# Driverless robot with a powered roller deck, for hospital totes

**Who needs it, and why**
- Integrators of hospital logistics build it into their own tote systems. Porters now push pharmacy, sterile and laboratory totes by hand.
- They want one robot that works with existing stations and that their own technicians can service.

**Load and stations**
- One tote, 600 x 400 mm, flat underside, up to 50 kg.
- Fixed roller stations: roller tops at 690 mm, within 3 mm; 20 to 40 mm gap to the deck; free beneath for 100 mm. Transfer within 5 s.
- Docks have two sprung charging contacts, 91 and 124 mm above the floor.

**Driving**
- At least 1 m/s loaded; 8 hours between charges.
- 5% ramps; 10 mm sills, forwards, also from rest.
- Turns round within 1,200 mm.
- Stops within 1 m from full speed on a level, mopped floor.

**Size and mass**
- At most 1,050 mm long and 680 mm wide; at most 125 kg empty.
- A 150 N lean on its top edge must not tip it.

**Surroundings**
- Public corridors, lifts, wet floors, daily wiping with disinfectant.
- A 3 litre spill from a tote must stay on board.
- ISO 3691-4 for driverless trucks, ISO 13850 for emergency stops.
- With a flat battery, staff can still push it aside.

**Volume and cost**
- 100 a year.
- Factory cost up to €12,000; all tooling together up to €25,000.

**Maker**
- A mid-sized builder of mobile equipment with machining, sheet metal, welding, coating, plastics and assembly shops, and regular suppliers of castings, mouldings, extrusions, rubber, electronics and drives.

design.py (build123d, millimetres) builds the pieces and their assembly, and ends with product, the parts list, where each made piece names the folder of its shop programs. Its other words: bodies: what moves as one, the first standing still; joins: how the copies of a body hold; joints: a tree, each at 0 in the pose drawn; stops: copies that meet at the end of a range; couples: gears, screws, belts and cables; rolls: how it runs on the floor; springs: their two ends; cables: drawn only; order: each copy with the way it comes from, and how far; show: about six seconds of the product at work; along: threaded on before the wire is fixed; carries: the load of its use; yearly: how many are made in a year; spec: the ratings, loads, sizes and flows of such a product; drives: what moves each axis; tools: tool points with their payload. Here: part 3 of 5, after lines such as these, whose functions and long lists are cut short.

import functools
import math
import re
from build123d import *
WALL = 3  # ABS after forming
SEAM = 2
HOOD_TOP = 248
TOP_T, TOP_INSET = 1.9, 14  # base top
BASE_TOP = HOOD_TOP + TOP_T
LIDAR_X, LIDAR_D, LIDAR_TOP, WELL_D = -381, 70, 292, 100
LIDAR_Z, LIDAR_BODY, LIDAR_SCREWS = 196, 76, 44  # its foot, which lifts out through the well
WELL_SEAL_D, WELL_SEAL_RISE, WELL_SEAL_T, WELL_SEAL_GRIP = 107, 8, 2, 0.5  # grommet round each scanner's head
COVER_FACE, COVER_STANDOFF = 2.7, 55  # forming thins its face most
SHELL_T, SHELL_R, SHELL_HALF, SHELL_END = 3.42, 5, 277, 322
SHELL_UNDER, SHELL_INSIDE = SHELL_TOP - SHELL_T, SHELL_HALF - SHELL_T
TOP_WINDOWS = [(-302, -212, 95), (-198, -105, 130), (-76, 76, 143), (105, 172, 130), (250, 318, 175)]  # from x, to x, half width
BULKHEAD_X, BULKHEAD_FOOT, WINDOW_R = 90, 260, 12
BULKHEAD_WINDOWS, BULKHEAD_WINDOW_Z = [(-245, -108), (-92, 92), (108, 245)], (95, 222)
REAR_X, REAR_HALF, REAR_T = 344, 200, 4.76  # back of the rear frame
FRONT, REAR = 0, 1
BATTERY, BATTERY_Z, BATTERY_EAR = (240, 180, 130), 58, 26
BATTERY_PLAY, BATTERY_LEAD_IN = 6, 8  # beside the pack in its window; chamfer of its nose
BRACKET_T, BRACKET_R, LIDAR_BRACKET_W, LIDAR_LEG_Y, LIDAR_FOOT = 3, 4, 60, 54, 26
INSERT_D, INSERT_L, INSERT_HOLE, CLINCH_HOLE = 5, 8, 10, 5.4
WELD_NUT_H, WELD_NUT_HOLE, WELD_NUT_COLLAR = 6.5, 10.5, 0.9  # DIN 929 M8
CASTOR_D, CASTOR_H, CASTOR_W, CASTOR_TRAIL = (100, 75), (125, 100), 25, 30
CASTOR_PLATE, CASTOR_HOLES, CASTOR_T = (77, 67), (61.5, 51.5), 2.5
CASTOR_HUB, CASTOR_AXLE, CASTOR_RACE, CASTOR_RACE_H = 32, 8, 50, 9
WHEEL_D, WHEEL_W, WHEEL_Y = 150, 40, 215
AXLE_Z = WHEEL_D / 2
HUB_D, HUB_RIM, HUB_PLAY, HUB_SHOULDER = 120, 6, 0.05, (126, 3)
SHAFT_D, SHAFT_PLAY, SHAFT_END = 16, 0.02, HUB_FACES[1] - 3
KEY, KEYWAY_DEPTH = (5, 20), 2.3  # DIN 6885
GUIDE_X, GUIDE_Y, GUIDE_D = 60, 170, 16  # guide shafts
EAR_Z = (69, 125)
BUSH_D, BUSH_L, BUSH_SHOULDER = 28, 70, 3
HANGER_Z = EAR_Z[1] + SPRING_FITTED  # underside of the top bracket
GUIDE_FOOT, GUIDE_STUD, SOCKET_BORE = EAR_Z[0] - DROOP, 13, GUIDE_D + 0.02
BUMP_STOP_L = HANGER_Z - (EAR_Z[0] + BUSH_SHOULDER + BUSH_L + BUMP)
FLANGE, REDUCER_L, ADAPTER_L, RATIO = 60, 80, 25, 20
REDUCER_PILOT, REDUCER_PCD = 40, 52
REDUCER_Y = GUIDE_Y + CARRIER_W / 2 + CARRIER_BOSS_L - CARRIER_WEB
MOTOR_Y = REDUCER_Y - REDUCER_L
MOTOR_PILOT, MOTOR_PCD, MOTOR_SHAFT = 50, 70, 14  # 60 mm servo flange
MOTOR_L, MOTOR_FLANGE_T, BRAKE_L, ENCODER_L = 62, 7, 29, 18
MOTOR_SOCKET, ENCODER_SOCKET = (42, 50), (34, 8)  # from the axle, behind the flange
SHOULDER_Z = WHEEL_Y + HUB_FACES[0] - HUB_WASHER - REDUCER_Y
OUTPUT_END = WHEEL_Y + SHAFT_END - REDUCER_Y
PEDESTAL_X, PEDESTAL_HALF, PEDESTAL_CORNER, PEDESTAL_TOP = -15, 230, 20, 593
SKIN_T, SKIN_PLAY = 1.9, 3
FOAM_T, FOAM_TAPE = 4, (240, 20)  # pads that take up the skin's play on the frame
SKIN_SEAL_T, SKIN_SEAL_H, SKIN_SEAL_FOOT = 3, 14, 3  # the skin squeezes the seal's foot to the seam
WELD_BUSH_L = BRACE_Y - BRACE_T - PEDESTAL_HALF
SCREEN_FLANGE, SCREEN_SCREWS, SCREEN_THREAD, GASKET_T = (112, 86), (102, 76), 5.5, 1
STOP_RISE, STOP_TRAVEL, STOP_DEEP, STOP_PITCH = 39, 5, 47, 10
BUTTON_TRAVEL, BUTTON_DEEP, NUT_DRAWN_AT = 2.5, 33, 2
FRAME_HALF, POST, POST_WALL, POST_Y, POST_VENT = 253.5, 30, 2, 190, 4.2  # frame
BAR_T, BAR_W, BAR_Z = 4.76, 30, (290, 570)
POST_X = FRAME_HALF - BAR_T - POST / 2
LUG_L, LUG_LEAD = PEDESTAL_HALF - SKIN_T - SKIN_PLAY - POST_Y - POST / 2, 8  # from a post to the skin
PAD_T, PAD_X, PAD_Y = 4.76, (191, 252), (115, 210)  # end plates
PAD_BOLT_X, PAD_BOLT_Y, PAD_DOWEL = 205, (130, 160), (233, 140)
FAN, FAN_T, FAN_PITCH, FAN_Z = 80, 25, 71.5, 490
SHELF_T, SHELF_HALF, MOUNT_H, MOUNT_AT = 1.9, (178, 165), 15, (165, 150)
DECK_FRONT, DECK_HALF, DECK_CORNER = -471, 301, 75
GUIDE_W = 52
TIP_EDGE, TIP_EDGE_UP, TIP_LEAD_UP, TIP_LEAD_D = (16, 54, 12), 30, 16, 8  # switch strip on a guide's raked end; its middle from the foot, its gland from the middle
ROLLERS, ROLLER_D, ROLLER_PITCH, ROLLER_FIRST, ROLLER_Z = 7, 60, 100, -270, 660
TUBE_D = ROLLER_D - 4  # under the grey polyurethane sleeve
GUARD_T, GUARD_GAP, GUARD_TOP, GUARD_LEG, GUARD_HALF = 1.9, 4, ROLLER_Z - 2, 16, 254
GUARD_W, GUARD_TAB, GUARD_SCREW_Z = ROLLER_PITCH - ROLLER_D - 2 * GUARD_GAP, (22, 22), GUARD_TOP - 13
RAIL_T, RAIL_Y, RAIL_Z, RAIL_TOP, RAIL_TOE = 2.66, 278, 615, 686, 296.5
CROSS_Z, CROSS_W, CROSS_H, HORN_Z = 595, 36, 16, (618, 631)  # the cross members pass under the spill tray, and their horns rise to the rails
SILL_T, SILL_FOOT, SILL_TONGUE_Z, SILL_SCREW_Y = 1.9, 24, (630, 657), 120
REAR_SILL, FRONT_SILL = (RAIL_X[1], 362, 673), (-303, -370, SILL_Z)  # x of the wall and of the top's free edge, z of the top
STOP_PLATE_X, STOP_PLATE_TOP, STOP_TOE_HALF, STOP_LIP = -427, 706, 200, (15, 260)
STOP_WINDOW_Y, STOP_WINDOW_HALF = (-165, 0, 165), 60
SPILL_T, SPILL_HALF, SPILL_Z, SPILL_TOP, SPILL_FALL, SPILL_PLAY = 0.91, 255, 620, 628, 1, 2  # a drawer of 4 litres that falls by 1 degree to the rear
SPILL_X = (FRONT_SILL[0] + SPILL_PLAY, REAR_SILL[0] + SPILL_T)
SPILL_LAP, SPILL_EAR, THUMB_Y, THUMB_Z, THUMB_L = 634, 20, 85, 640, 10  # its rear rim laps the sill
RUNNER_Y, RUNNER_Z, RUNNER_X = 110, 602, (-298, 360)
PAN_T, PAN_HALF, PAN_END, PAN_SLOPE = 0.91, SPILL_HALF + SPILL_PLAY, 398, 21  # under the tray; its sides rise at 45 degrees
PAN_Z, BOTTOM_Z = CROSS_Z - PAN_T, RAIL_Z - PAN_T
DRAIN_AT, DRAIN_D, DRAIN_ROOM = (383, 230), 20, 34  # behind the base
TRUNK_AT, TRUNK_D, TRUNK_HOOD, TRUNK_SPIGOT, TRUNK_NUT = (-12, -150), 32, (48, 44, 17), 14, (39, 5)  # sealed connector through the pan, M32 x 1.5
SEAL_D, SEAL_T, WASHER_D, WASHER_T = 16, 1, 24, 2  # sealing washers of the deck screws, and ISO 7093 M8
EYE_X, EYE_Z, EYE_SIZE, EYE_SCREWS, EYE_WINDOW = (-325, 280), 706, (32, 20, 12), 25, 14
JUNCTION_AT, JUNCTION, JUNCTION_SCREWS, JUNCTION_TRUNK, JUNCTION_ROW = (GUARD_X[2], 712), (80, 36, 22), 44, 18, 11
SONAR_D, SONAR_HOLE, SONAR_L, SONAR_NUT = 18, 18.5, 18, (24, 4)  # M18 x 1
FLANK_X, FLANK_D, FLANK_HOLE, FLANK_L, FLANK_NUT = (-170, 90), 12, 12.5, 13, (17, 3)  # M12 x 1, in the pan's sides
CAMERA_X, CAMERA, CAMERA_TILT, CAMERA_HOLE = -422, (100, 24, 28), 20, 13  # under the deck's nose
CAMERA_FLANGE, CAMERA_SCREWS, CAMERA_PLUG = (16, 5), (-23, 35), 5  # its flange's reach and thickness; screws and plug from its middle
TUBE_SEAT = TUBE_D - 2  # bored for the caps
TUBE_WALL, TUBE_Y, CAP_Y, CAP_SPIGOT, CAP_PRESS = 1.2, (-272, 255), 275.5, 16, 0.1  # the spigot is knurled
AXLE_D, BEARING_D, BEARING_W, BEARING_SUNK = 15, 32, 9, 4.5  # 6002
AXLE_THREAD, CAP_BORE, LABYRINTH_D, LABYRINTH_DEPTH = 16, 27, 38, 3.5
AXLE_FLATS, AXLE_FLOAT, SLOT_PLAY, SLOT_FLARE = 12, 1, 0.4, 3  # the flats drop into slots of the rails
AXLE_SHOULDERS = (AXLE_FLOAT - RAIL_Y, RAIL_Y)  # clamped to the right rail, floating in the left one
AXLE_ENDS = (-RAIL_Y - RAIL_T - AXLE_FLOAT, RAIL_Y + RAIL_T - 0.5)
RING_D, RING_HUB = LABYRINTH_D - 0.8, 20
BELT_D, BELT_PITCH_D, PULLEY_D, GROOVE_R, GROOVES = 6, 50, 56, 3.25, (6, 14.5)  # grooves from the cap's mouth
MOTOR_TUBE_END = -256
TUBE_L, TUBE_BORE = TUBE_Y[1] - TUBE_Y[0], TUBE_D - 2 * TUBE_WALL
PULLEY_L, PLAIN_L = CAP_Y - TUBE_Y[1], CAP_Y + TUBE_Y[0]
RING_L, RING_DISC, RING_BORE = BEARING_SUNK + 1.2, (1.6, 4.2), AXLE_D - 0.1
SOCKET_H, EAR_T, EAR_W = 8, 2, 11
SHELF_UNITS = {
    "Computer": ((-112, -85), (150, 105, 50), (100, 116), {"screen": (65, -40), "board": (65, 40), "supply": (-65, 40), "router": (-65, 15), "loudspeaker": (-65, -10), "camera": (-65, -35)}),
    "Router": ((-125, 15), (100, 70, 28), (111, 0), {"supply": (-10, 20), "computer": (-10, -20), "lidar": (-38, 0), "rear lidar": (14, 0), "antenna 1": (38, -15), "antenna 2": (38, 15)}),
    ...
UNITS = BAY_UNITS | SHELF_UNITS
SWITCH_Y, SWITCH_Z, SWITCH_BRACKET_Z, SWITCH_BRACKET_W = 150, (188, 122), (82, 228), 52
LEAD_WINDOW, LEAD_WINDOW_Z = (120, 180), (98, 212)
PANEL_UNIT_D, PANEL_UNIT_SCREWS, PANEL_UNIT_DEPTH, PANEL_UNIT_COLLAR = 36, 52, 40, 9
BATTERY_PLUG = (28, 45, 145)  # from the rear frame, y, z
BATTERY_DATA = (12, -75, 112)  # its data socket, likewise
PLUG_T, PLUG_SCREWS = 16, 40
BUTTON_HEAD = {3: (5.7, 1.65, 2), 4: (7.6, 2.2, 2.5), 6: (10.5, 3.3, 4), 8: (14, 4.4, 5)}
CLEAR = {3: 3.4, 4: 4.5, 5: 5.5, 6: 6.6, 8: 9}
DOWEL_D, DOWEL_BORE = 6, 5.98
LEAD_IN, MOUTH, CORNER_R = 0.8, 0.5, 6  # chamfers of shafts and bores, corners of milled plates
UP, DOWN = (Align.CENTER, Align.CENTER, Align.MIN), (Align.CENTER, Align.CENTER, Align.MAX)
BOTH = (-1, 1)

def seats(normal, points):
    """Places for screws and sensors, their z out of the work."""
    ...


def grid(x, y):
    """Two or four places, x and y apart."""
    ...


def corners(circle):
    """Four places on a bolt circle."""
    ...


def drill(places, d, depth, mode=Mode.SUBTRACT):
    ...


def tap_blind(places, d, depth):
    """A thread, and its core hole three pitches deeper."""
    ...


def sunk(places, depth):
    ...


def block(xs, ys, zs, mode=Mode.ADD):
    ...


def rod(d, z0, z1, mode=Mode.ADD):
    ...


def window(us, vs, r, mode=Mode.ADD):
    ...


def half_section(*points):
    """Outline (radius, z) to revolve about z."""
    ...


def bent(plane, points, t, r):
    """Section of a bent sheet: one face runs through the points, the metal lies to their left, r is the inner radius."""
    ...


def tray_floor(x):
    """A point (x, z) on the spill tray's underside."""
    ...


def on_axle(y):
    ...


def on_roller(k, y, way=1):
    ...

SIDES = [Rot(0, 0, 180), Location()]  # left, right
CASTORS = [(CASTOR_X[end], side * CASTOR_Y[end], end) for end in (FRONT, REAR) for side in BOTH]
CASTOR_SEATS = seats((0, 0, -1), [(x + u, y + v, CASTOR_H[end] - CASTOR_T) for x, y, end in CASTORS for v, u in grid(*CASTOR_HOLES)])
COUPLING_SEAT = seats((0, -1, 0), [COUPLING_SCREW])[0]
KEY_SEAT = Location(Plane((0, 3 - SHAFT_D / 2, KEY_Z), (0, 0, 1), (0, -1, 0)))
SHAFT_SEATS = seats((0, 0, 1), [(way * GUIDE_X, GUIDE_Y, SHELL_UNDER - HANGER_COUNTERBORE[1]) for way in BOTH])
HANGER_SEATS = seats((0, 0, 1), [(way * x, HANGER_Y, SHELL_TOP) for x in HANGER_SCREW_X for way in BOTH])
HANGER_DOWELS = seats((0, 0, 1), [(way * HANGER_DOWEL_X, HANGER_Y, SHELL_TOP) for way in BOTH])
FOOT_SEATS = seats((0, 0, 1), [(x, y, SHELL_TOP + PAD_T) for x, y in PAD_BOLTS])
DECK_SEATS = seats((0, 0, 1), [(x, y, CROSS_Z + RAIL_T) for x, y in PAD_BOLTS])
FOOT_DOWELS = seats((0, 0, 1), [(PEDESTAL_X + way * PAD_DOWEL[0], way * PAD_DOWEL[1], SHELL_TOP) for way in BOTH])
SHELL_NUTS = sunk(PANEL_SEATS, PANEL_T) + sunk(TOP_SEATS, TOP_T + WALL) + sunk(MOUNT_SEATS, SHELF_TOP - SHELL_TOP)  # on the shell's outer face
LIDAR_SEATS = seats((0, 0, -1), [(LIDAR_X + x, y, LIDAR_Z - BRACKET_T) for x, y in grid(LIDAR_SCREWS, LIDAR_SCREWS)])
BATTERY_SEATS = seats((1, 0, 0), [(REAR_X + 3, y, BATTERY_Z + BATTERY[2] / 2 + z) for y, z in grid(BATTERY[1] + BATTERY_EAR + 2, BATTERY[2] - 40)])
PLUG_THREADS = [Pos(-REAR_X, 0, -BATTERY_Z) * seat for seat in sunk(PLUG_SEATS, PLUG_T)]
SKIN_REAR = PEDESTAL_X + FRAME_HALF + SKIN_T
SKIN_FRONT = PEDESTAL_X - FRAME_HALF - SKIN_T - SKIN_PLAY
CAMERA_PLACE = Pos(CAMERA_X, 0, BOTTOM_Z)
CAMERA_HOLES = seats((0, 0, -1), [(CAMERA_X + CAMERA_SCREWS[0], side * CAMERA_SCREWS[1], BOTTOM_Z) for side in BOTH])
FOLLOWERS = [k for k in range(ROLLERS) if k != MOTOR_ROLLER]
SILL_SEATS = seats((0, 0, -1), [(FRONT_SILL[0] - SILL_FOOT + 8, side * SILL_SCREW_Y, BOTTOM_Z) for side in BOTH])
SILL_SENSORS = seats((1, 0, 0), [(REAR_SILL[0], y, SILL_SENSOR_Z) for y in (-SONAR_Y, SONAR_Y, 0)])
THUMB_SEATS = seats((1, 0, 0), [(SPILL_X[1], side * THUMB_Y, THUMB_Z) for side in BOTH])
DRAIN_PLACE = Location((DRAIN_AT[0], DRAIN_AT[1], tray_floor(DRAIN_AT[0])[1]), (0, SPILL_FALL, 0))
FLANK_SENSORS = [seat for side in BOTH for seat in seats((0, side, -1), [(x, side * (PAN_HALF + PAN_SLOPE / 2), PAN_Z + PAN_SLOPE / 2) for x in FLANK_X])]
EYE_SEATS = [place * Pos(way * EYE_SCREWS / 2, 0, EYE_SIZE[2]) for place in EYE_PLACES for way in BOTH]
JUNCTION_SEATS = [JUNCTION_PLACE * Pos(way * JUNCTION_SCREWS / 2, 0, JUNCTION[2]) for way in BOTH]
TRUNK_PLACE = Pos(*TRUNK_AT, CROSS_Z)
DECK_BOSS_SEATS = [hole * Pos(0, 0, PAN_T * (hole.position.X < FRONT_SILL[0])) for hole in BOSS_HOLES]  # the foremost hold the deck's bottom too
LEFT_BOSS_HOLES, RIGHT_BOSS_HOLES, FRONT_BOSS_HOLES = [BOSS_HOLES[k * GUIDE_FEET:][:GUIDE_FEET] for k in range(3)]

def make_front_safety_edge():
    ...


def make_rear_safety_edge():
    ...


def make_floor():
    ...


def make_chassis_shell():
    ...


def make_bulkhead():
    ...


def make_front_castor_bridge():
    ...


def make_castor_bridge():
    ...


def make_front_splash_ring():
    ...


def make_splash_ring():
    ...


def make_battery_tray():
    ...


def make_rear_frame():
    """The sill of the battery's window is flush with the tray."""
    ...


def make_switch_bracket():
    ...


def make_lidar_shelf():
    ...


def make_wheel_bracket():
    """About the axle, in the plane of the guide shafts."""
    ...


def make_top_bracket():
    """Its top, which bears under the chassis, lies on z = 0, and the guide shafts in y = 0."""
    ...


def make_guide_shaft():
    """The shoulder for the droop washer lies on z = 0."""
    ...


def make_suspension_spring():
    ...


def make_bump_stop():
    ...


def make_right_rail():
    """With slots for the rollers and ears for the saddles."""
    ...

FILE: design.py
def make_left_rail():
    with BuildPart() as rail:
        add(make_right_rail().mirror(Plane.XZ))
        with BuildSketch(Plane.XZ.offset(RAIL_Y)):
            for x, half, z in [(x, 20, EYE_Z) for x in EYE_X] + [(JUNCTION_AT[0], 30, JUNCTION_AT[1])]:
                window((x - half, x + half), (RAIL_TOP - 6, z + 10), 4)
        extrude(amount=RAIL_T)
        drill(sunk(EYE_SEATS, EYE_SIZE[2]) + sunk(JUNCTION_SEATS, JUNCTION[2]), CLEAR[3], RAIL_T)
    return rail.part


def make_cross_member():
    """A channel under the spill tray, slotted for its runners."""
    half, top, root = CROSS_W / 2, CROSS_Z + CROSS_H, CROSS_Z + 6
    horn = [(SPILL_HALF, root), (RAIL_Y - HORN_Z[0] + root, root), (RAIL_Y, HORN_Z[0]), (RAIL_Y, HORN_Z[1]), (PAN_HALF, HORN_Z[1]), (PAN_HALF, top), (SPILL_HALF, top)]
    with BuildPart() as member:
        extrude(bent(Plane.XZ, [(-half, top), (-half, CROSS_Z), (half, CROSS_Z), (half, top)], RAIL_T, RAIL_T), SPILL_HALF, both=True)
        with BuildSketch(Plane.YZ.offset(-half), Plane.YZ.offset(half - RAIL_T)):
            Polygon(*horn, align=None)
            mirror(about=Plane.YZ)
        extrude(amount=RAIL_T)
        for y in (-RUNNER_Y, RUNNER_Y):
            block((-half, half), (y - (RAIL_T + SLOT_PLAY) / 2, y + (RAIL_T + SLOT_PLAY) / 2), (RUNNER_Z, top), Mode.SUBTRACT)
        drill([Pos(0, side * y, CROSS_Z + RAIL_T) for side in BOTH for y in PAD_BOLT_Y], CLEAR[8], RAIL_T)
    return member.part


def make_tray_runner():
    """The spill tray slides on its sloping edge."""
    front, rear = RUNNER_X
    with BuildPart() as runner:
        with BuildSketch(Plane.XZ) as side:
            Polygon((front, RUNNER_Z), (rear, RUNNER_Z), tray_floor(rear), tray_floor(front), align=None)
            chamfer(side.vertices().group_by(Axis.X)[-1].sort_by(Axis.Y)[-1], 4)
        extrude(amount=RAIL_T / 2, both=True)
    return runner.part


def make_finger_guard():
    """A channel between two rollers, about x = 0."""
    half, low, (width, height) = GUARD_W / 2, GUARD_TOP - GUARD_LEG, GUARD_TAB
    with BuildPart() as guard:
        extrude(bent(Plane.XZ, [(half, low), (half, GUARD_TOP), (-half, GUARD_TOP), (-half, low)], GUARD_T, GUARD_T), GUARD_HALF, both=True)
        tongues = [(RAIL_Y, GUARD_TOP - height), (RAIL_Y, GUARD_TOP), (-RAIL_Y, GUARD_TOP), (-RAIL_Y, GUARD_TOP - height)]
        extrude(bent(Plane.YZ, tongues, GUARD_T, GUARD_T), width / 2, both=True)
        for side in BOTH:
            drill(seats((0, side, 0), [(0, side * RAIL_Y, GUARD_SCREW_Z)]), CLINCH_HOLE, GUARD_T)
    return guard.part


def sill(wall, edge, top, foot=0):
    """It closes the deck beside the last roller; tongues of its wall pass under the guides to the rails."""
    inside = DECK_HALF - GUIDE_W - 1.5
    start = [(wall - foot, RAIL_Z), (wall, RAIL_Z)] if foot else [(wall, SILL_TONGUE_Z[0])]
    with BuildPart() as channel:
        extrude(bent(Plane.XZ, [*start, (wall, top), (edge, top)], SILL_T, SILL_T), inside, both=True)
        block((wall - SILL_T, wall), (-RAIL_Y, RAIL_Y), SILL_TONGUE_Z)
    return channel.part


def make_front_sill():
    with BuildPart() as channel:
        add(sill(*FRONT_SILL, SILL_FOOT))
        drill(sunk(SILL_SEATS, PAN_T), CLINCH_HOLE, SILL_T)
    return channel.part


def make_rear_sill():
    with BuildPart() as channel:
        add(sill(*REAR_SILL))
        drill(SILL_SENSORS, SONAR_HOLE, SILL_T)
        drill(sunk(THUMB_SEATS, SPILL_T), CLINCH_HOLE, SILL_T)
    return channel.part


def make_front_stop():
    """The steel behind the front wall, which takes the tote's push."""
    toe, lip = DECK_FRONT + DECK_HALF - RAIL_TOE, STOP_PLATE_X - STOP_LIP[0]
    with BuildPart() as stop:
        section = [(toe, RAIL_Z), (STOP_PLATE_X, RAIL_Z), (STOP_PLATE_X, STOP_PLATE_TOP), (lip, STOP_PLATE_TOP)]
        extrude(bent(Plane.XZ, section, RAIL_T, RAIL_T), RAIL_Y, both=True)
        for side in BOTH:
            block((toe, STOP_PLATE_X), (side * STOP_TOE_HALF, side * RAIL_Y), (RAIL_Z, RAIL_Z + 3 * RAIL_T), Mode.SUBTRACT)
            block((lip, STOP_PLATE_X), (side * STOP_LIP[1], side * RAIL_Y), (STOP_PLATE_TOP - 3 * RAIL_T, STOP_PLATE_TOP), Mode.SUBTRACT)
        with BuildSketch(Plane.YZ.offset(STOP_PLATE_X)):
            for y in STOP_WINDOW_Y:
                window((y - STOP_WINDOW_HALF, y + STOP_WINDOW_HALF), (RAIL_Z + 18, ROLLER_Z + ROLLER_D / 2), 10)
        extrude(amount=-RAIL_T, mode=Mode.SUBTRACT)
        drill(FRONT_BOSS_HOLES, CLEAR[4], RAIL_T)
        drill(sunk(CAMERA_HOLES, PAN_T), CLINCH_HOLE, RAIL_T)
    return stop.part


def make_spill_tray():
    """A smooth drawer under all rollers, its corners welded shut. It falls to a drain behind the base, and with two thumb screws out it draws backward for washing."""
    (front, rear), corner, high = SPILL_X, 2 * SPILL_T + 0.5, 2 * (SPILL_LAP - SPILL_Z)
    across = Plane(Location((front, 0, SPILL_Z), (0, SPILL_FALL, 0)) * Plane.YZ.offset(corner).location)
    with BuildPart() as tray:
        extrude(bent(across, [(-SPILL_HALF, high), (-SPILL_HALF, 0), (SPILL_HALF, 0), (SPILL_HALF, high)], SPILL_T, SPILL_T), rear - front - 2 * corner, dir=across.z_dir)
        split(bisect_by=Plane.XY.offset(SPILL_TOP), keep=Keep.BOTTOM)
        extrude(bent(Plane.XZ, [(front, SPILL_TOP), tray_floor(front), tray_floor(rear), (rear, SPILL_LAP)], SPILL_T, SPILL_T), SPILL_HALF - corner, both=True)
        with BuildSketch(*[Plane(seat) for seat in THUMB_SEATS]):
            RectangleRounded(SPILL_EAR, SPILL_EAR, 3)
        extrude(amount=-SPILL_T)
        drill(THUMB_SEATS, CLEAR[4], SPILL_T)
        drill(sunk([DRAIN_PLACE], -SPILL_T), DRAIN_D, SPILL_T)
    return tray.part


def make_deck_pan():
    """It roofs the pedestal, closes the deck round the spill tray and carries the flank sensors."""
    front, corner = FRONT_SILL[0], 2 * PAN_T + 0.5
    half = [(PAN_HALF, PAN_Z), (PAN_HALF + PAN_SLOPE, PAN_Z + PAN_SLOPE)]
    with BuildPart() as pan:
        extrude(bent(Plane.YZ.offset(front + corner), [(-y, z) for y, z in reversed(half)] + half, PAN_T, PAN_T), PAN_END - front - corner, dir=(1, 0, 0))
        extrude(bent(Plane.XZ, [(front, BOTTOM_Z - SEAM), (front, PAN_Z), (0, PAN_Z)], PAN_T, PAN_T), PAN_HALF - corner, both=True)
        with BuildSketch(Plane.XY.offset(PAN_Z)):
            with Locations((PAN_END, DRAIN_AT[1])):
                SlotCenterToCenter(2 * (PAN_END - DRAIN_AT[0]), DRAIN_ROOM)
        extrude(amount=PAN_T, mode=Mode.SUBTRACT)
        drill([TRUNK_PLACE], TRUNK_D + 0.5, PAN_T)
        drill(FLANK_SENSORS, FLANK_HOLE, PAN_T)
        drill(sunk(DECK_SEATS, RAIL_T), CLEAR[8], PAN_T)
    return pan.part


def make_deck_bottom():
    """It closes the deck from below, ahead of the pan."""
    inset = DECK_HALF - RAIL_TOE
    with BuildPart() as bottom:
        with BuildSketch(Plane.XY.offset(BOTTOM_Z)) as plan:
            with Locations((DECK_FRONT + inset, 0)):
                Rectangle(FRONT_SILL[0] - DECK_FRONT - inset, 2 * RAIL_TOE, align=(Align.MIN, Align.CENTER))
            fillet(plan.vertices().group_by(Axis.X)[0], DECK_CORNER - inset)
        extrude(amount=PAN_T)
        drill(DECK_BOSS_SEATS + SILL_SEATS + CAMERA_HOLES, CLEAR[4], PAN_T)
        drill([CAMERA_PLACE * Pos(CAMERA_PLUG, 0, PAN_T)], CAMERA_HOLE, PAN_T)
    return bottom.part


def tube_seat():
    """Inside of a tube's end, from its mouth on z = 0."""
    return [(TUBE_SEAT / 2 + 0.3, 0), (TUBE_SEAT / 2, 0.6), (TUBE_SEAT / 2, CAP_SPIGOT + 1), (TUBE_BORE / 2, CAP_SPIGOT + 1.5)]


def make_roller_tube():
    with BuildPart() as tube:
        revolve(half_section((TUBE_D / 2, TUBE_L), (TUBE_D / 2, 0), *tube_seat(), *[(r, TUBE_L - z) for r, z in reversed(tube_seat())]), Axis.Z)
    return tube.part


def axle_mouths():
    return [Location((0, 0, AXLE_ENDS[0]), (180, 0, 0)), Pos(0, 0, AXLE_ENDS[1])]


def axle_flats():
    for ends in zip(AXLE_SHOULDERS, AXLE_ENDS):
        for way in BOTH:
            block((way * AXLE_FLATS / 2, way * AXLE_D), (-AXLE_D, AXLE_D), ends, Mode.SUBTRACT)


def make_roller_axle():
    with BuildPart() as axle:
        rod(AXLE_D, *AXLE_ENDS)
        chamfer(axle.edges().filter_by(GeomType.CIRCLE), MOUTH)
        axle_flats()
        tap_blind(axle_mouths(), 8, AXLE_THREAD)
    return axle.part


def cap_bore(length):
    """Inside of a roller cap from its back to its mouth on z = 0: shoulder, seat of the 6002, labyrinth."""
    seat, floor = (BEARING_D - CAP_PRESS) / 2, -BEARING_SUNK - BEARING_W
    return [(CAP_BORE / 2, -length), (CAP_BORE / 2, floor), (seat, floor), (seat, -LABYRINTH_DEPTH - 0.6), (seat + 0.6, -LABYRINTH_DEPTH), (LABYRINTH_D / 2, -LABYRINTH_DEPTH), (LABYRINTH_D / 2, 0)]


def cap_spigot(head):
    r = (TUBE_SEAT + CAP_PRESS) / 2
    return [(r, -head), (r, 1.5 - head - CAP_SPIGOT), (r - 0.8, -head - CAP_SPIGOT)]


def belt_grooves():
    with BuildSketch(Plane.XZ) as grooves:
        with Locations(*[((BELT_PITCH_D - BELT_D) / 2 + GROOVE_R + 3, -z) for z in GROOVES]):
            SlotCenterToCenter(6, 2 * GROOVE_R)
    return grooves.sketch


def make_pulley_cap():
    rim, collar = PULLEY_D / 2, ROLLER_D / 2
    with BuildPart() as cap:
        revolve(half_section(*cap_bore(PULLEY_L + CAP_SPIGOT), (rim, 0), (rim, 2 - PULLEY_L), (collar, 2 - PULLEY_L), (collar, -PULLEY_L), *cap_spigot(PULLEY_L)), Axis.Z)
        revolve(belt_grooves(), Axis.Z, mode=Mode.SUBTRACT)
    return cap.part


def make_plain_cap():
    collar = ROLLER_D / 2
    with BuildPart() as cap:
        revolve(half_section(*cap_bore(PLAIN_L + CAP_SPIGOT), (collar - 0.8, 0), (collar, -0.8), (collar, -PLAIN_L), *cap_spigot(PLAIN_L)), Axis.Z)
    return cap.part


def make_labyrinth_ring():
    """It bears on the bearing's inner ring at z = 0."""
    disc, hub, bore = RING_D / 2, RING_HUB / 2, RING_BORE / 2
    with BuildPart() as ring:
        revolve(half_section((bore, 0), (hub, 0), (hub, RING_DISC[0]), (disc, RING_DISC[0]), (disc, RING_DISC[1]), (hub, RING_DISC[1]), (hub, RING_L), (bore, RING_L)), Axis.Z)
    return ring.part


# ---------------------------------------------------------------- Bought: fasteners


@functools.cache
def make_button_screw(d, length):
    """ISO 7380."""
    head, height, key = BUTTON_HEAD[d]
    with BuildPart() as screw:
        with BuildSketch(Plane.XZ):
            with BuildLine():
                RadiusArc((0.2 * head, height), (head / 2, 0.15 * height), 0.6 * head)
                Polyline((head / 2, 0.15 * height), (head / 2, 0), (d / 2, 0), (d / 2, 0.1 * d - length), (0.4 * d, -length), (0, -length), (0, height), (0.2 * head, height))
            make_face()
        revolve(axis=Axis.Z)
        with BuildSketch(Plane.XY.offset(height)):
            RegularPolygon(key / 2, 6, major_radius=False)
        extrude(amount=-0.6 * height, mode=Mode.SUBTRACT)
    return screw.part


@functools.cache
def make_cap_screw(d, length):
    """ISO 4762 M4 and M5."""
    with BuildPart() as screw:
        rod(1.5 * d + 1, 0, d)
        rod(d, -length, 0)
        with BuildSketch(Plane.XY.offset(d)):
            RegularPolygon((d - 1) / 2, 6, major_radius=False)
        extrude(amount=-0.55 * d, mode=Mode.SUBTRACT)
    return screw.part


def sleeve(d, bore, z0, z1):
    with BuildPart() as part:
        rod(d, z0, z1)
        rod(bore, z0, z1, Mode.SUBTRACT)
    return part.part


def make_nut(d, flats, height, collar):
    """A lock nut."""
    with BuildPart() as nut:
        with BuildSketch():
            RegularPolygon(flats / 2, 6, major_radius=False)
        extrude(amount=height)
        rod(0.94 * flats, 0, height + collar)
        Hole(d / 2)
    return nut.part


def make_weld_nut():
    """DIN 929 M8, with the collar that centres it in its hole."""
    with BuildPart() as nut:
        with BuildSketch():
            RegularPolygon(7, 6, major_radius=False)
        extrude(amount=WELD_NUT_H)
        rod(WELD_NUT_HOLE - 0.1, -WELD_NUT_COLLAR, 0)
        Hole(4)
    return nut.part


def make_clinch_nut():
    with BuildPart() as nut:
        rod(7.9, 0, 2)
        rod(CLINCH_HOLE, -0.9, 0)
        Hole(2)
    return nut.part


def make_dowel(length):
    with BuildPart() as dowel:
        rod(DOWEL_D, 0, length)
        chamfer(dowel.edges().filter_by(GeomType.CIRCLE), 0.6)
    return dowel.part


def make_cover_standoff():
    with BuildPart() as standoff:
        with BuildSketch():
            RegularPolygon(3.5, 6, major_radius=False)
        extrude(amount=COVER_STANDOFF)
        rod(4, -6, 0)
        drill([Pos(0, 0, COVER_STANDOFF)], 4, 10)
    return standoff.part


def make_weld_bush():
    with BuildPart() as bush:
        rod(8, -WELD_BUSH_L, 0)
        drill([Location()], 4, 12)
    return bush.part


def make_rubber_mount():
    with BuildPart() as mount:
        rod(15, 0, MOUNT_H)
        rod(4, -10, 0)
        drill([Pos(0, 0, MOUNT_H)], 4, 5)
    return mount.part


def make_drain_plug():
    with BuildPart() as plug:
        rod(DRAIN_D + 2, SPILL_T, SPILL_T + 2)  # the lip that is pushed through
        rod(DRAIN_D, 0, SPILL_T)
        rod(DRAIN_D + 8, -2.2, 0)
        rod(DRAIN_D - 6, 0, SPILL_T + 2, Mode.SUBTRACT)
        block((-9, 9), (-1.5, 1.5), (-18, 0))  # pull tab
    return plug.part


def make_thumb_screw():
    """DIN 464 M4."""
    with BuildPart() as screw:
        rod(4, -THUMB_L, 0)
        rod(8, 0, 6)
        rod(16, 6, 9.5)
    return screw.part


def make_well_seal():
    """Its groove sits in the base top, whose face is z = 0, and its cone rises to grip the scanner's head and shed liquid."""
    rim, hole, bore, t = WELL_SEAL_D / 2, WELL_D / 2, LIDAR_D / 2 - WELL_SEAL_GRIP, WELL_SEAL_T
    groove = [(rim, t), (rim, 0), (hole, 0), (hole, -TOP_T), (hole + 1, -TOP_T), (hole, -TOP_T - t), (hole - t, -TOP_T - t)]
    with BuildPart() as seal:
        revolve(half_section(*groove, (hole - t, t), (bore, WELL_SEAL_RISE - t), (bore, WELL_SEAL_RISE)), Axis.Z)
    return seal.part


def make_skin_seal():
    """A closed frame of angle profile, stuck to the base top. Skin and door stand on its foot, and its upstand dams what runs under them."""
    with BuildPart() as seal:
        for inset, lap, height, mode in ((0, SKIN_T, SKIN_SEAL_T, Mode.ADD), (SKIN_SEAL_FOOT, 0, SKIN_SEAL_H, Mode.ADD), (SKIN_SEAL_FOOT + SKIN_SEAL_T, 0, SKIN_SEAL_H, Mode.SUBTRACT)):
            with BuildSketch(Plane.XY.offset(BASE_TOP)):
                window((SKIN_FRONT + inset, SKIN_REAR + lap - inset), (inset - PEDESTAL_HALF, PEDESTAL_HALF - inset), PEDESTAL_CORNER - inset)
            extrude(amount=height, mode=mode)
    return seal.part

def make_lug_pad():
    """Sponge edge profile, on the skin lug's own plane."""
    half, ends = BAR_T / 2, (-BAR_W / 2, BAR_W / 2 - LUG_LEAD)
    with BuildPart() as pad:
        block((LUG_L - 6, LUG_L + FOAM_T), ends, (-half - 3, half + 3))
        block((0, LUG_L), ends, (-half, half), Mode.SUBTRACT)
    return pad.part


def make_bar_pad():
    with BuildPart() as pad:
        Box(*FOAM_TAPE, FOAM_T, align=UP)
    return pad.part


def make_edging(width, height, panel):
    """Rubber strip round the edge of a window that cables pass."""
    with BuildPart() as edging:
        for grow, z, thick, mode in ((1, -1, 1, Mode.ADD), (0, 0, panel, Mode.ADD), (2, panel, 1, Mode.ADD), (-1.5, -1, panel + 2, Mode.SUBTRACT)):
            with BuildSketch(Plane.XY.offset(z)):
                RectangleRounded(width + 2 * grow, height + 2 * grow, WINDOW_R + grow)
            extrude(amount=thick, mode=mode)
    return edging.part


# ---------------------------------------------------------------- Bought: castor


def castor_axle(end):
    return Location((-CASTOR_TRAIL, 0, CASTOR_D[end] / 2 - CASTOR_H[end]), (90, 0, 0))


def make_castor_plate():
    crown = -CASTOR_T - CASTOR_RACE_H - CASTOR_T
    with BuildPart() as plate:
        with BuildSketch():
            RectangleRounded(*CASTOR_PLATE, 6)
            with Locations(*grid(*CASTOR_HOLES)):
                Circle(4.1, mode=Mode.SUBTRACT)
        extrude(amount=-CASTOR_T)
        race = [(18, -CASTOR_T), (23, -CASTOR_T - 4.4), (5, -CASTOR_T - 4.4)]  # upper ball race and king pin
        revolve(half_section((0, -CASTOR_T), *race, (5, crown - 0.1), (7.5, crown - 0.1), (5, crown - 2.5), (0, crown - 2.5)), Axis.Z)
    return plate.part


def make_castor_fork(end):
    top = -CASTOR_T - CASTOR_RACE_H
    with BuildPart() as fork:
        leg = CASTOR_HUB / 2 + CASTOR_T
        extrude(bent(Plane.YZ, [(leg, -CASTOR_H[end]), (leg, top), (-leg, top), (-leg, -CASTOR_H[end])], CASTOR_T, 4), CASTOR_D[end], both=True)
        with BuildSketch(Plane.XZ):
            with Locations((-CASTOR_TRAIL, CASTOR_D[end] / 2 - CASTOR_H[end])):
                Circle(1.3 * CASTOR_AXLE)
            with Locations((0, top - CASTOR_RACE_H / 2)):
                Rectangle(CASTOR_RACE, CASTOR_RACE_H)
            make_hull()
        extrude(amount=CASTOR_D[end], both=True, mode=Mode.INTERSECT)
        with Locations((0, 0, top)):  # lower ball race
            Cone(CASTOR_RACE / 2, 23, 4.5, align=UP)
            Cylinder(5.1, 3 * CASTOR_RACE_H, mode=Mode.SUBTRACT)
        with Locations(castor_axle(end)):
            Cylinder(CASTOR_AXLE / 2, 2 * leg + 1.2 * CASTOR_AXLE)
        for side in BOTH:  # bolt head and nut
            with BuildSketch(Plane(castor_axle(end)).offset(side * leg)):
                RegularPolygon(0.8 * CASTOR_AXLE, 6, major_radius=False)
            extrude(amount=side * 5)
    return fork.part


def make_castor_wheel(end):
    with BuildPart() as wheel:
        with Locations(castor_axle(end)):
            Cylinder(CASTOR_D[end] / 2, CASTOR_W)
        fillet(wheel.edges().filter_by(GeomType.CIRCLE), 4)
        with Locations(*[castor_axle(end) * Pos(0, 0, side * CASTOR_W / 2) for side in BOTH]):
            Cylinder(CASTOR_D[end] / 3, 0.6 * CASTOR_W, mode=Mode.SUBTRACT)
        with Locations(castor_axle(end)):
            Cylinder(9, CASTOR_HUB - 0.4)
            Cylinder(CASTOR_AXLE / 2 + 0.1, CASTOR_HUB, mode=Mode.SUBTRACT)
    return wheel.part


# ---------------------------------------------------------------- Bought: drive line, along z toward the wheel


def flange_outline(z):
    with BuildSketch(Plane.XY.offset(z)) as square:
        RectangleRounded(FLANGE, FLANGE, 4)
    return square.sketch


def make_reducer_housing():
    gears = ADAPTER_L - REDUCER_L
    with BuildPart() as housing:
        rod(REDUCER_PILOT, 0, 3)
        rod(FLANGE, gears, 0)
        extrude(flange_outline(-REDUCER_L), ADAPTER_L)
        for d, z0, z1 in ((30, -2, 3), (37, -22, -2), (50, gears, -22), (36, -REDUCER_L, gears), (MOTOR_PILOT, -REDUCER_L, 3.5 - REDUCER_L)):
            rod(d, z0, z1, Mode.SUBTRACT)
        drill(sunk([COUPLING_SEAT], -FLANGE / 2), 8, FLANGE / 2)  # way in for the coupling screw
        drill(corners(REDUCER_PCD), 5, 11)
        drill([Pos(0, 0, -REDUCER_L) * p * Rot(180, 0, 0) for p in corners(MOTOR_PCD)], 5, 12)
    return housing.part


def make_key():
    with BuildPart() as key:
        with BuildSketch():
            SlotOverall(KEY[1], KEY[0])
        extrude(amount=KEY[0])
        chamfer(key.edges().group_by(Axis.Z)[0] + key.edges().group_by(Axis.Z)[-1], 0.3)
    return key.part


def make_reducer_output():
    with BuildPart() as output:
        rod(SHAFT_D - SHAFT_PLAY, SHOULDER_Z, OUTPUT_END)
        chamfer(output.edges().group_by(Axis.Z)[-1], 0.8)
        rod(19.96, -23, SHOULDER_Z)
        rod(46, -29, -22.1)  # planet carrier
        with Locations((0, 0, -29)):
            with PolarLocations(15, 3):
                Cylinder(9.5, 23, align=DOWN)
        with BuildSketch(Plane(Pos(0, 0, WHEEL_Y - REDUCER_Y) * KEY_SEAT)):
            SlotOverall(KEY[1], KEY[0])
        extrude(amount=KEY[0], mode=Mode.SUBTRACT)
        drill([Pos(0, 0, OUTPUT_END)], 6, 16)
    return output.part


def make_reducer_input():
    with BuildPart() as sun:
        rod(10, -56, -31)
        rod(30, 5 - REDUCER_L, -56)  # clamp coupling
        rod(MOTOR_SHAFT, -REDUCER_L, -58, Mode.SUBTRACT)
        block((0, 15), (-0.75, 0.75), (-REDUCER_L, -58), Mode.SUBTRACT)
        drill(sunk([COUPLING_SEAT], -15), 7.5, 15)
        drill([COUPLING_SEAT], CLEAR[4], 4)
        drill([COUPLING_SEAT], 4, 20)
    return sun.part


def make_motor_housing():
    with BuildPart() as housing:
        rod(MOTOR_PILOT, 0, 3)
        extrude(flange_outline(0), -MOTOR_L)
        drill(corners(MOTOR_PCD), CLEAR[5], MOTOR_FLANGE_T)
        with Locations(*sunk(corners(MOTOR_PCD), MOTOR_FLANGE_T)):
            with Locations((5, 0)):
                Box(21, 11, MOTOR_L, align=DOWN, mode=Mode.SUBTRACT)
        for d, z0, z1 in ((16, 0, 3), (32, -9, 0), (54, -53, -9), (22, -60, -53), (10, -MOTOR_L, -60)):
            rod(d, z0, z1, Mode.SUBTRACT)
        drill(seats((0, -1, 0), [(0, -MOTOR_SOCKET[0], -MOTOR_SOCKET[1])]), 16, MOTOR_SOCKET[0] - FLANGE / 2, Mode.ADD)  # power and brake socket
    return housing.part


def make_motor_rotor():
    with BuildPart() as rotor:
        rod(MOTOR_SHAFT, 0, 22)
        rod(14.96, -15, 0)
        rod(20, -52.9, -9.1)
        rod(30, -48, -14)
        rod(7.96, -MOTOR_L - BRAKE_L - 12, -52)
        rod(42, -MOTOR_L - 5.1, -MOTOR_L - 0.1)  # brake disc
        rod(32, -MOTOR_L - BRAKE_L - 9, -MOTOR_L - BRAKE_L - 8)  # code disc
    return rotor.part


def make_motor_brake():
    with BuildPart() as brake:
        rod(56, -BRAKE_L, 0)
        rod(46, -5.2, 0, Mode.SUBTRACT)
        Hole(7.5)
    return brake.part


def make_motor_encoder():
    with BuildPart() as encoder:
        rod(44, -ENCODER_L, 0)
        drill(seats((0, -1, 0), [(way * ENCODER_SOCKET[1], -ENCODER_SOCKET[0], -ENCODER_L / 2) for way in BOTH]), 12, 18, Mode.ADD)  # to the drive and to the safety controller
        rod(38, 3 - ENCODER_L, 0, Mode.SUBTRACT)
    return encoder.part


def make_tyre():
    with BuildPart() as tyre:
        Cylinder(WHEEL_D / 2, WHEEL_W)
        fillet(tyre.edges().filter_by(GeomType.CIRCLE), 4)
        Hole(HUB_D / 2)
    return tyre.part


def make_ball_bush():
    with BuildPart() as bush:
        rod(BUSH_D, 0, BUSH_L)
        chamfer(bush.edges().filter_by(GeomType.CIRCLE), 0.5)
        Hole(GUIDE_D / 2 + 0.02)
    return bush.part


def make_round_belt():
    r, half = BELT_PITCH_D / 2, ROLLER_PITCH / 2
    with BuildPart() as belt:
        with BuildLine() as middle:
            for way in BOTH:
                Line((-half, way * r), (half, way * r))
                ThreePointArc((way * half, r), (way * (half + r), 0), (way * half, -r))
        with BuildSketch(Plane.YZ):
            with Locations((r, 0)):
                Circle(BELT_D / 2)
        sweep(path=middle.wire())
    return belt.part


def make_motor_roller_shaft():
    with BuildPart() as shaft:
        rod(AXLE_D, *AXLE_ENDS)
        rod(50, MOTOR_TUBE_END + 20, 20)  # brake, motor and planetary gear
        rod(34, AXLE_SHOULDERS[0], MOTOR_TUBE_END - 0.1)  # cable gland
        axle_flats()
        drill(axle_mouths(), 8, AXLE_THREAD)
    return shaft.part


def make_motor_roller_tube():
    with BuildPart() as tube:
        rod(ROLLER_D, MOTOR_TUBE_END, TUBE_Y[1] + 2)
        rod(PULLEY_D, TUBE_Y[1], CAP_Y)
        revolve(Pos(0, 0, CAP_Y) * belt_grooves(), Axis.Z, mode=Mode.SUBTRACT)
        rod(TUBE_BORE, MOTOR_TUBE_END + 19.9, TUBE_Y[1] - CAP_SPIGOT, Mode.SUBTRACT)
        Hole(AXLE_D / 2 + 0.05)
    return tube.part


# ---------------------------------------------------------------- Bought: electrics


def make_unit(name, fins=0):
    """A cased unit with keyed sockets on top, and with ears or tapped holes underneath."""
    _, (length, width, height), pitch, sockets = UNITS[name]
    with BuildPart() as unit:
        with BuildSketch():
            RectangleRounded(length, width, 5)
        extrude(amount=height)
        if fins:
            with Locations((0, 0, height)):
                with GridLocations(7, 0, fins, 1):
                    Box(4, width, 10, align=DOWN, mode=Mode.SUBTRACT)
        with Locations(*[(x, y, height - 10) for x, y in sockets.values()]):
            Box(12, 12, 10 + SOCKET_H, align=UP)
            with Locations((6, 0)):  # key and latch
                Box(4, 4, 8 + SOCKET_H, align=UP)
        if name in SHELF_UNITS:
            with BuildSketch():
                RectangleRounded(pitch[0] + EAR_W, max(pitch[1], EAR_W) + EAR_W, 3)
                with Locations(*grid(*pitch)):
                    Circle(CLEAR[4] / 2, mode=Mode.SUBTRACT)
            extrude(amount=EAR_T)
        else:
            drill(seats((0, 0, -1), [(x, y, 0) for x, y in grid(*pitch)]), 4, 10)
    return unit.part


def make_lidar_body():
    with BuildPart() as body:
        rod(LIDAR_BODY, 0, HOOD_TOP - 12 - LIDAR_Z)
        drill(seats((1, 0, 0), [(LIDAR_BODY / 2 + 8, y, 16) for y in (-12, 12)]), 12, 14, Mode.ADD)
        drill([Pos(-LIDAR_X, 0, BRACKET_T - LIDAR_Z) * seat for seat in LIDAR_SEATS], 4, 10)
    return body.part


def make_lidar_head():
    with BuildPart() as head:
        rod(LIDAR_D, HOOD_TOP - 12 - LIDAR_Z, LIDAR_TOP - 8 - LIDAR_Z)
        fillet(head.edges().group_by(Axis.Z)[-1], 2.5)
        rod(LIDAR_D - 6, LIDAR_TOP - 8 - LIDAR_Z, LIDAR_TOP - LIDAR_Z)
    return head.part


def make_battery():
    """Its rear face lies on x = 0 and its underside on z = 0."""
    length, width, height = BATTERY
    with BuildPart() as pack:
        block((-length, 0), (-width / 2, width / 2), (0, height))
        chamfer(pack.edges().group_by(Axis.X)[0], BATTERY_LEAD_IN)
        block((0, 3), (-width / 2 - BATTERY_EAR, width / 2 + BATTERY_EAR), (10, height - 10))
        drill(seats((1, 0, 0), [(*BATTERY_DATA[:2], BATTERY_DATA[2] - BATTERY_Z)]), 12, BATTERY_DATA[0], Mode.ADD)
        drill([Pos(-REAR_X, 0, -BATTERY_Z) * seat for seat in BATTERY_SEATS], CLEAR[4], 3)
        block((3, 35), (-50, 50), (30, 42))  # handle
        block((3, 25), (-40, 40), (30, 42), Mode.SUBTRACT)
        block((3, BATTERY_PLUG[0] - PLUG_T / 2), (-BATTERY_PLUG[1], BATTERY_PLUG[1]), (BATTERY_PLUG[2] - BATTERY_Z - 18, BATTERY_PLUG[2] - BATTERY_Z + 18))
        drill(PLUG_THREADS, 4, 12)
    return pack.part


def make_battery_plug():
    """The mated two-pole connector."""
    with BuildPart() as plug:
        Box(PLUG_T, 2 * BATTERY_PLUG[1] + 30, 37)
        fillet(plug.edges().filter_by(Axis.Y), 4)
        drill(seats((1, 0, 0), [(PLUG_T / 2, side * PLUG_SCREWS / 2, 0) for side in BOTH]), CLEAR[4], PLUG_T)
    return plug.part


def make_panel_unit(knob, grip=0):
    """A switch or socket with a two-hole flange on z = 0, and with a grip or else a keyhole."""
    with BuildPart() as unit:
        rod(PANEL_UNIT_D, -PANEL_UNIT_DEPTH, 0)
        with BuildSketch():
            RectangleRounded(PANEL_UNIT_D + 6, PANEL_UNIT_SCREWS + 10, 6)
            with GridLocations(0, PANEL_UNIT_SCREWS, 1, 2):
                Circle(CLEAR[4] / 2, mode=Mode.SUBTRACT)
        extrude(amount=3)
        rod(PANEL_UNIT_D, 3, PANEL_UNIT_COLLAR)
        rod(knob, PANEL_UNIT_COLLAR, PANEL_UNIT_COLLAR + 2)
        with Locations((0, 0, PANEL_UNIT_COLLAR + 2)):
            if grip:
                Box(knob - 4, 8, grip, align=UP)
            else:
                Box(2.5, 9, 20, align=DOWN, mode=Mode.SUBTRACT)
    return unit.part


def make_sonar(d, length):
    with BuildPart() as sensor:
        rod(d + 5, 0, 2)
        chamfer(sensor.edges().group_by(Axis.Z)[-1], 1)
        rod(d, -length, 0)
    return sensor.part


def make_tip_edge():
    """Its adhesive back lies on z = 0."""
    with BuildPart() as strip:
        Box(*TIP_EDGE, align=UP)
        fillet(strip.edges().filter_by_position(Axis.Z, 1, TIP_EDGE[2]), 5)
        drill([Pos(0, TIP_LEAD_UP)], TIP_LEAD_D - 0.4, WALL + 1, Mode.ADD)
    return strip.part


def make_thin_nut(d, flats, height):
    with BuildPart() as nut:
        with BuildSketch():
            RegularPolygon(flats / 2, 6, major_radius=False)
            Circle(d / 2, mode=Mode.SUBTRACT)
        extrude(amount=-height)
    return nut.part


def make_photo_eye():
    with BuildPart() as eye:
        Box(*EYE_SIZE, align=UP)
        rod(11, EYE_SIZE[2], EYE_SIZE[2] + 6)
        with GridLocations(EYE_SCREWS, 0, 2, 1):
            Hole(1.6)
    return eye.part


def make_junction_box():
    """Deck distributor with plugs at both ends and the trunk's plug below."""
    length, height, depth = JUNCTION
    with BuildPart() as box:
        Box(*JUNCTION, align=UP)
        fillet(box.edges().filter_by(Axis.Z), 3)
        for way in BOTH:
            drill(seats((way, 0, 0), [(way * (length / 2 + SOCKET_H), row * JUNCTION_ROW, depth / 2) for row in (-1, 0, 1)]), 9, SOCKET_H, Mode.ADD)
        drill(seats((0, 1, 0), [(JUNCTION_TRUNK, height / 2 + SOCKET_H, depth / 2)]), 14, SOCKET_H, Mode.ADD)
        with GridLocations(JUNCTION_SCREWS, 0, 2, 1):
            Hole(CLEAR[3] / 2)
    return box.part


def make_deck_connector():
    """Its gasket bears on z = 0."""
    with BuildPart() as connector:
        Box(*TRUNK_HOOD, align=UP)
        fillet(connector.edges().filter_by(Axis.Z), 3)
        rod(TRUNK_D, -TRUNK_SPIGOT, 0)
    return connector.part


def make_depth_camera():
    """It hangs from its flange on z = 0, and its window looks ahead and down."""
    (width, height, depth), (reach, t) = CAMERA, CAMERA_FLANGE
    chin = (height * math.tan(math.radians(CAMERA_TILT)) - depth / 2, -t - height)
    with BuildPart() as camera:
        with BuildSketch(Plane.XZ):
            Polygon((depth / 2, 0), (-depth / 2 - reach, 0), (-depth / 2 - reach, -t), (-depth / 2, -t), chin, (depth / 2, -t - height), align=None)
        extrude(amount=width / 2, both=True)
        drill([Pos(CAMERA_PLUG, 0, SOCKET_H)], CAMERA_HOLE - 1, SOCKET_H, Mode.ADD)
        drill([Pos(CAMERA_SCREWS[0], side * CAMERA_SCREWS[1]) for side in BOTH], CLEAR[4], t)
    return camera.part


def make_antenna():
    with BuildPart() as antenna:
        rod(26, 0, 30)
        rod(8, 30, 110)
    return antenna.part


def make_fan_frame():
    with BuildPart() as frame:
        with BuildSketch(Plane.XY, Plane.XY.offset(FAN_T - 4)):
            RectangleRounded(FAN, FAN, 4)
        extrude(amount=4)
        rod(FAN - 0.4, 0, FAN_T)
        rod(FAN - 3.6, 0, FAN_T, Mode.SUBTRACT)
        rod(35, 0, 3)
        with PolarLocations(0, 2, 0, 180):
            Box(FAN - 2, 4, 3, align=UP)
        with Locations(*grid(FAN_PITCH, FAN_PITCH)):
            Hole(2)
    return frame.part


def make_fan_rotor():
    with BuildPart() as rotor:
        rod(35, 3, FAN_T - 1)
        with PolarLocations(26, 7):
            with Locations(Location((0, 0, FAN_T / 2 + 1), (40, 0, 0))):
                Box(21, 18, 1.4)
    return rotor.part


def make_screen():
    """Its glass lies on z = 0."""
    with BuildPart() as screen:
        with BuildSketch():
            RectangleRounded(*SCREEN_FLANGE, 3)
            with Locations(*grid(*SCREEN_SCREWS)):
                Circle(CLEAR[3] / 2, mode=Mode.SUBTRACT)
        extrude(amount=-3)
        block((-45, 45), (-36, 36), (-24, -3))
    return screen.part


def make_stop_body():
    with BuildPart() as body:
        rod(29.5, 0, 11)
        fillet(body.edges().group_by(Axis.Z)[-1], 1.2)
        rod(22, -13, 0)
        rod(18.3, 5, 11, Mode.SUBTRACT)
    return body.part


def make_stop_head():
    with BuildPart() as head:
        rod(40, STOP_RISE - 19, STOP_RISE)
        fillet(head.edges().group_by(Axis.Z)[-1], 6)
        fillet(head.edges().group_by(Axis.Z)[0], 1.5)
        rod(18.1, 5 + STOP_TRAVEL, STOP_RISE - 19)
    return head.part


def make_stop_nut():
    with BuildPart() as nut:
        rod(29, -NUT_DRAWN_AT - 6, -NUT_DRAWN_AT)
        with PolarLocations(14.5, 12):
            Hole(1.4)
        Hole(11)
    return nut.part


def make_stop_contacts():
    with BuildPart() as contacts:
        block((-14.7, 14.7), (-14.7, 14.7), (-19, -13))
        for k in (-1, 0, 1):
            block((k * STOP_PITCH - 4.8, k * STOP_PITCH + 4.8), (-19, 19), (-STOP_DEEP, -19))
    return contacts.part


def make_button_body():
    with BuildPart() as body:
        rod(18, 0, 2)
        chamfer(body.edges().group_by(Axis.Z)[-1], 0.8)
        rod(16, -15, 0)
        rod(14, -26, -15)
        with Locations((0, 0, -26)):
            with GridLocations(4, 0, 3, 1):
                Box(0.5, 2.8, BUTTON_DEEP - 26, align=DOWN)
        rod(14.4, 1.75, 2, Mode.SUBTRACT)  # light ring
        rod(12.2, -0.6 - BUTTON_TRAVEL, 2, Mode.SUBTRACT)
    return body.part


def make_button_cap():
    with BuildPart() as cap:
        rod(12, -0.5, 2.3)
        fillet(cap.edges().group_by(Axis.Z)[-1], 0.25)
    return cap.part


def make_button_nut():
    with BuildPart() as nut:
        with BuildSketch(Plane.XY.offset(-NUT_DRAWN_AT)):
            RegularPolygon(9, 6, major_radius=False)
            Circle(8, mode=Mode.SUBTRACT)
        extrude(amount=-3)
    return nut.part


# ---------------------------------------------------------------- Assembly

if __name__ == "__main__":
    m4, m4x8, m4x6, m8 = make_button_screw(4, 10), make_button_screw(4, 8), make_button_screw(4, 6), make_button_screw(8, 16)
    insert, weld_nut, clinch_nut, sonar = sleeve(INSERT_D, 4, -INSERT_L, 0), make_weld_nut(), make_clinch_nut(), make_sonar(SONAR_D, SONAR_L)
    flip, guides = Rot(180, 0, 0), [Pos(way * GUIDE_X, GUIDE_Y) for way in BOTH]
    front_castors, castors = [[Location((x, y, CASTOR_H[end]), (0, 0, 180)) for x, y, end in pair] for pair in (CASTORS[:2], CASTORS[2:])]
    front_wells, rear_wells = [[Location((x, y), (0, 0, 180 * (y < 0))) for x, y, _ in pair] for pair in (CASTORS[:2], CASTORS[2:])]
    reducer, motor, wheel = on_axle(REDUCER_Y), on_axle(MOTOR_Y), on_axle(WHEEL_Y)
    pedestal = [Pos(PEDESTAL_X, 0) * turn for turn in SIDES]
    cap_places = [on_roller(k, way * CAP_Y, way) for k in FOLLOWERS for way in BOTH]
    lugs = [end * Location(Plane((POST_X, side * (POST_Y + POST / 2), z), (0, side, 0), (side, 0, 0))) for end in pedestal for side in (1, -1) for z in BAR_Z]
    washer, lead_edging = sleeve(WASHER_D, 8.4, 0, WASHER_T), make_edging(LEAD_WINDOW[1] - LEAD_WINDOW[0], LEAD_WINDOW_Z[1] - LEAD_WINDOW_Z[0], REAR_T)

    def at(places, piece):
        return [place * piece for place in places]

    def each_side(places, piece):
        return [side * place * piece for side in SIDES for place in places]

    def behind(places, depth, piece):
        return [place * flip * piece for place in sunk(places, depth)]

    def edging(x, ys):
        (low, high), way = BULKHEAD_WINDOW_Z, math.copysign(1, x)
        return seats((way, 0, 0), [(x, sum(ys) / 2, (low + high) / 2)])[0] * make_edging(ys[1] - ys[0], high - low, SHELL_T)

    riser_front, riser_rear, riser_half = TOP_WINDOWS[0]
    assembly = Compound(children=[
        # Chassis
        Location() * make_floor(),  # Floor-1
        Location() * make_chassis_shell(),  # Chassis shell-1
        *each_side([Pos(BULKHEAD_X, 0)], make_bulkhead()),  # Bulkhead
        *at(front_wells, make_front_castor_bridge()),  # Front castor bridge
        *at(rear_wells, make_castor_bridge()),  # Castor bridge
        Location() * make_battery_tray(),  # Battery tray-1
        Location() * make_rear_frame(),  # Rear frame-1
        *at([Pos(0, side * SWITCH_Y) for side in BOTH], make_switch_bracket()),  # Switch bracket
        Location() * make_lidar_shelf(),  # Lidar shelf-1
        *behind(FOOT_SEATS, PAD_T + SHELL_T, weld_nut),  # Chassis weld nut
        *behind(SHELL_NUTS, SHELL_T, clinch_nut),  # Chassis clinch nut
        *[edging(way * BULKHEAD_X, ys) for way in BOTH for ys in BULKHEAD_WINDOWS[::2]],  # Side edging
        *[edging(way * BULKHEAD_X, BULKHEAD_WINDOWS[1]) for way in BOTH],  # Middle edging
        Pos((riser_front + riser_rear) / 2, 0, SHELL_UNDER) * make_edging(riser_rear - riser_front, 2 * riser_half, SHELL_T),  # Riser edging-1
        *at(sunk(FOOT_DOWELS, SHELL_T), make_dowel(8)),  # Pedestal dowel
        *at(front_wells, make_front_splash_ring()),  # Front splash ring
        *at(rear_wells, make_splash_ring()),  # Splash ring
        *at([castor * Rot(0, 0, 90) for castor in front_castors], make_castor_plate()),  # Front castor plate
        *at(front_castors, make_castor_fork(FRONT)),  # Front castor fork
        *at(front_castors, make_castor_wheel(FRONT)),  # Front castor wheel
        *at([castor * Rot(0, 0, 90) for castor in castors], make_castor_plate()),  # Castor plate
        *at(castors, make_castor_fork(REAR)),  # Castor fork
        *at(castors, make_castor_wheel(REAR)),  # Castor wheel
        *at(CASTOR_SEATS, make_button_screw(8, 12)),  # Castor screw
        Location() * make_front_safety_edge(),  # Front safety edge-1
        Location() * make_rear_safety_edge(),  # Rear safety edge-1
        # Drive modules, left then right
        *each_side([Pos(0, GUIDE_Y, SHELL_UNDER)], make_top_bracket()),  # Top bracket
        *each_side(sunk(HANGER_DOWELS, 16), make_dowel(16)),  # Module dowel
        *each_side([g * Pos(0, 0, GUIDE_FOOT) for g in guides], make_guide_shaft()),  # Guide shaft
        *each_side([g * Pos(0, 0, GUIDE_FOOT - WASHER_T) for g in guides], washer),  # Droop washer
        *each_side([g * Pos(0, 0, GUIDE_FOOT - WASHER_T) * flip for g in guides], make_nut(8, 13, 6.8, 2.4)),  # Droop nut
        *each_side(SHAFT_SEATS, m8),  # Shaft screw
        *each_side(HANGER_SEATS, m8),  # Module screw
        *each_side([g * Pos(0, 0, EAR_Z[1]) for g in guides], make_suspension_spring()),  # Suspension spring
        *each_side([g * Pos(0, 0, HANGER_Z - BUMP_STOP_L) for g in guides], make_bump_stop()),  # Bump stop
        *each_side([Pos(0, GUIDE_Y, AXLE_Z)], make_wheel_bracket()),  # Wheel bracket
        *each_side([g * Pos(0, 0, EAR_Z[0] + BUSH_SHOULDER) for g in guides], make_ball_bush()),  # Ball bush
        *each_side([reducer], make_reducer_housing()),  # Reducer housing
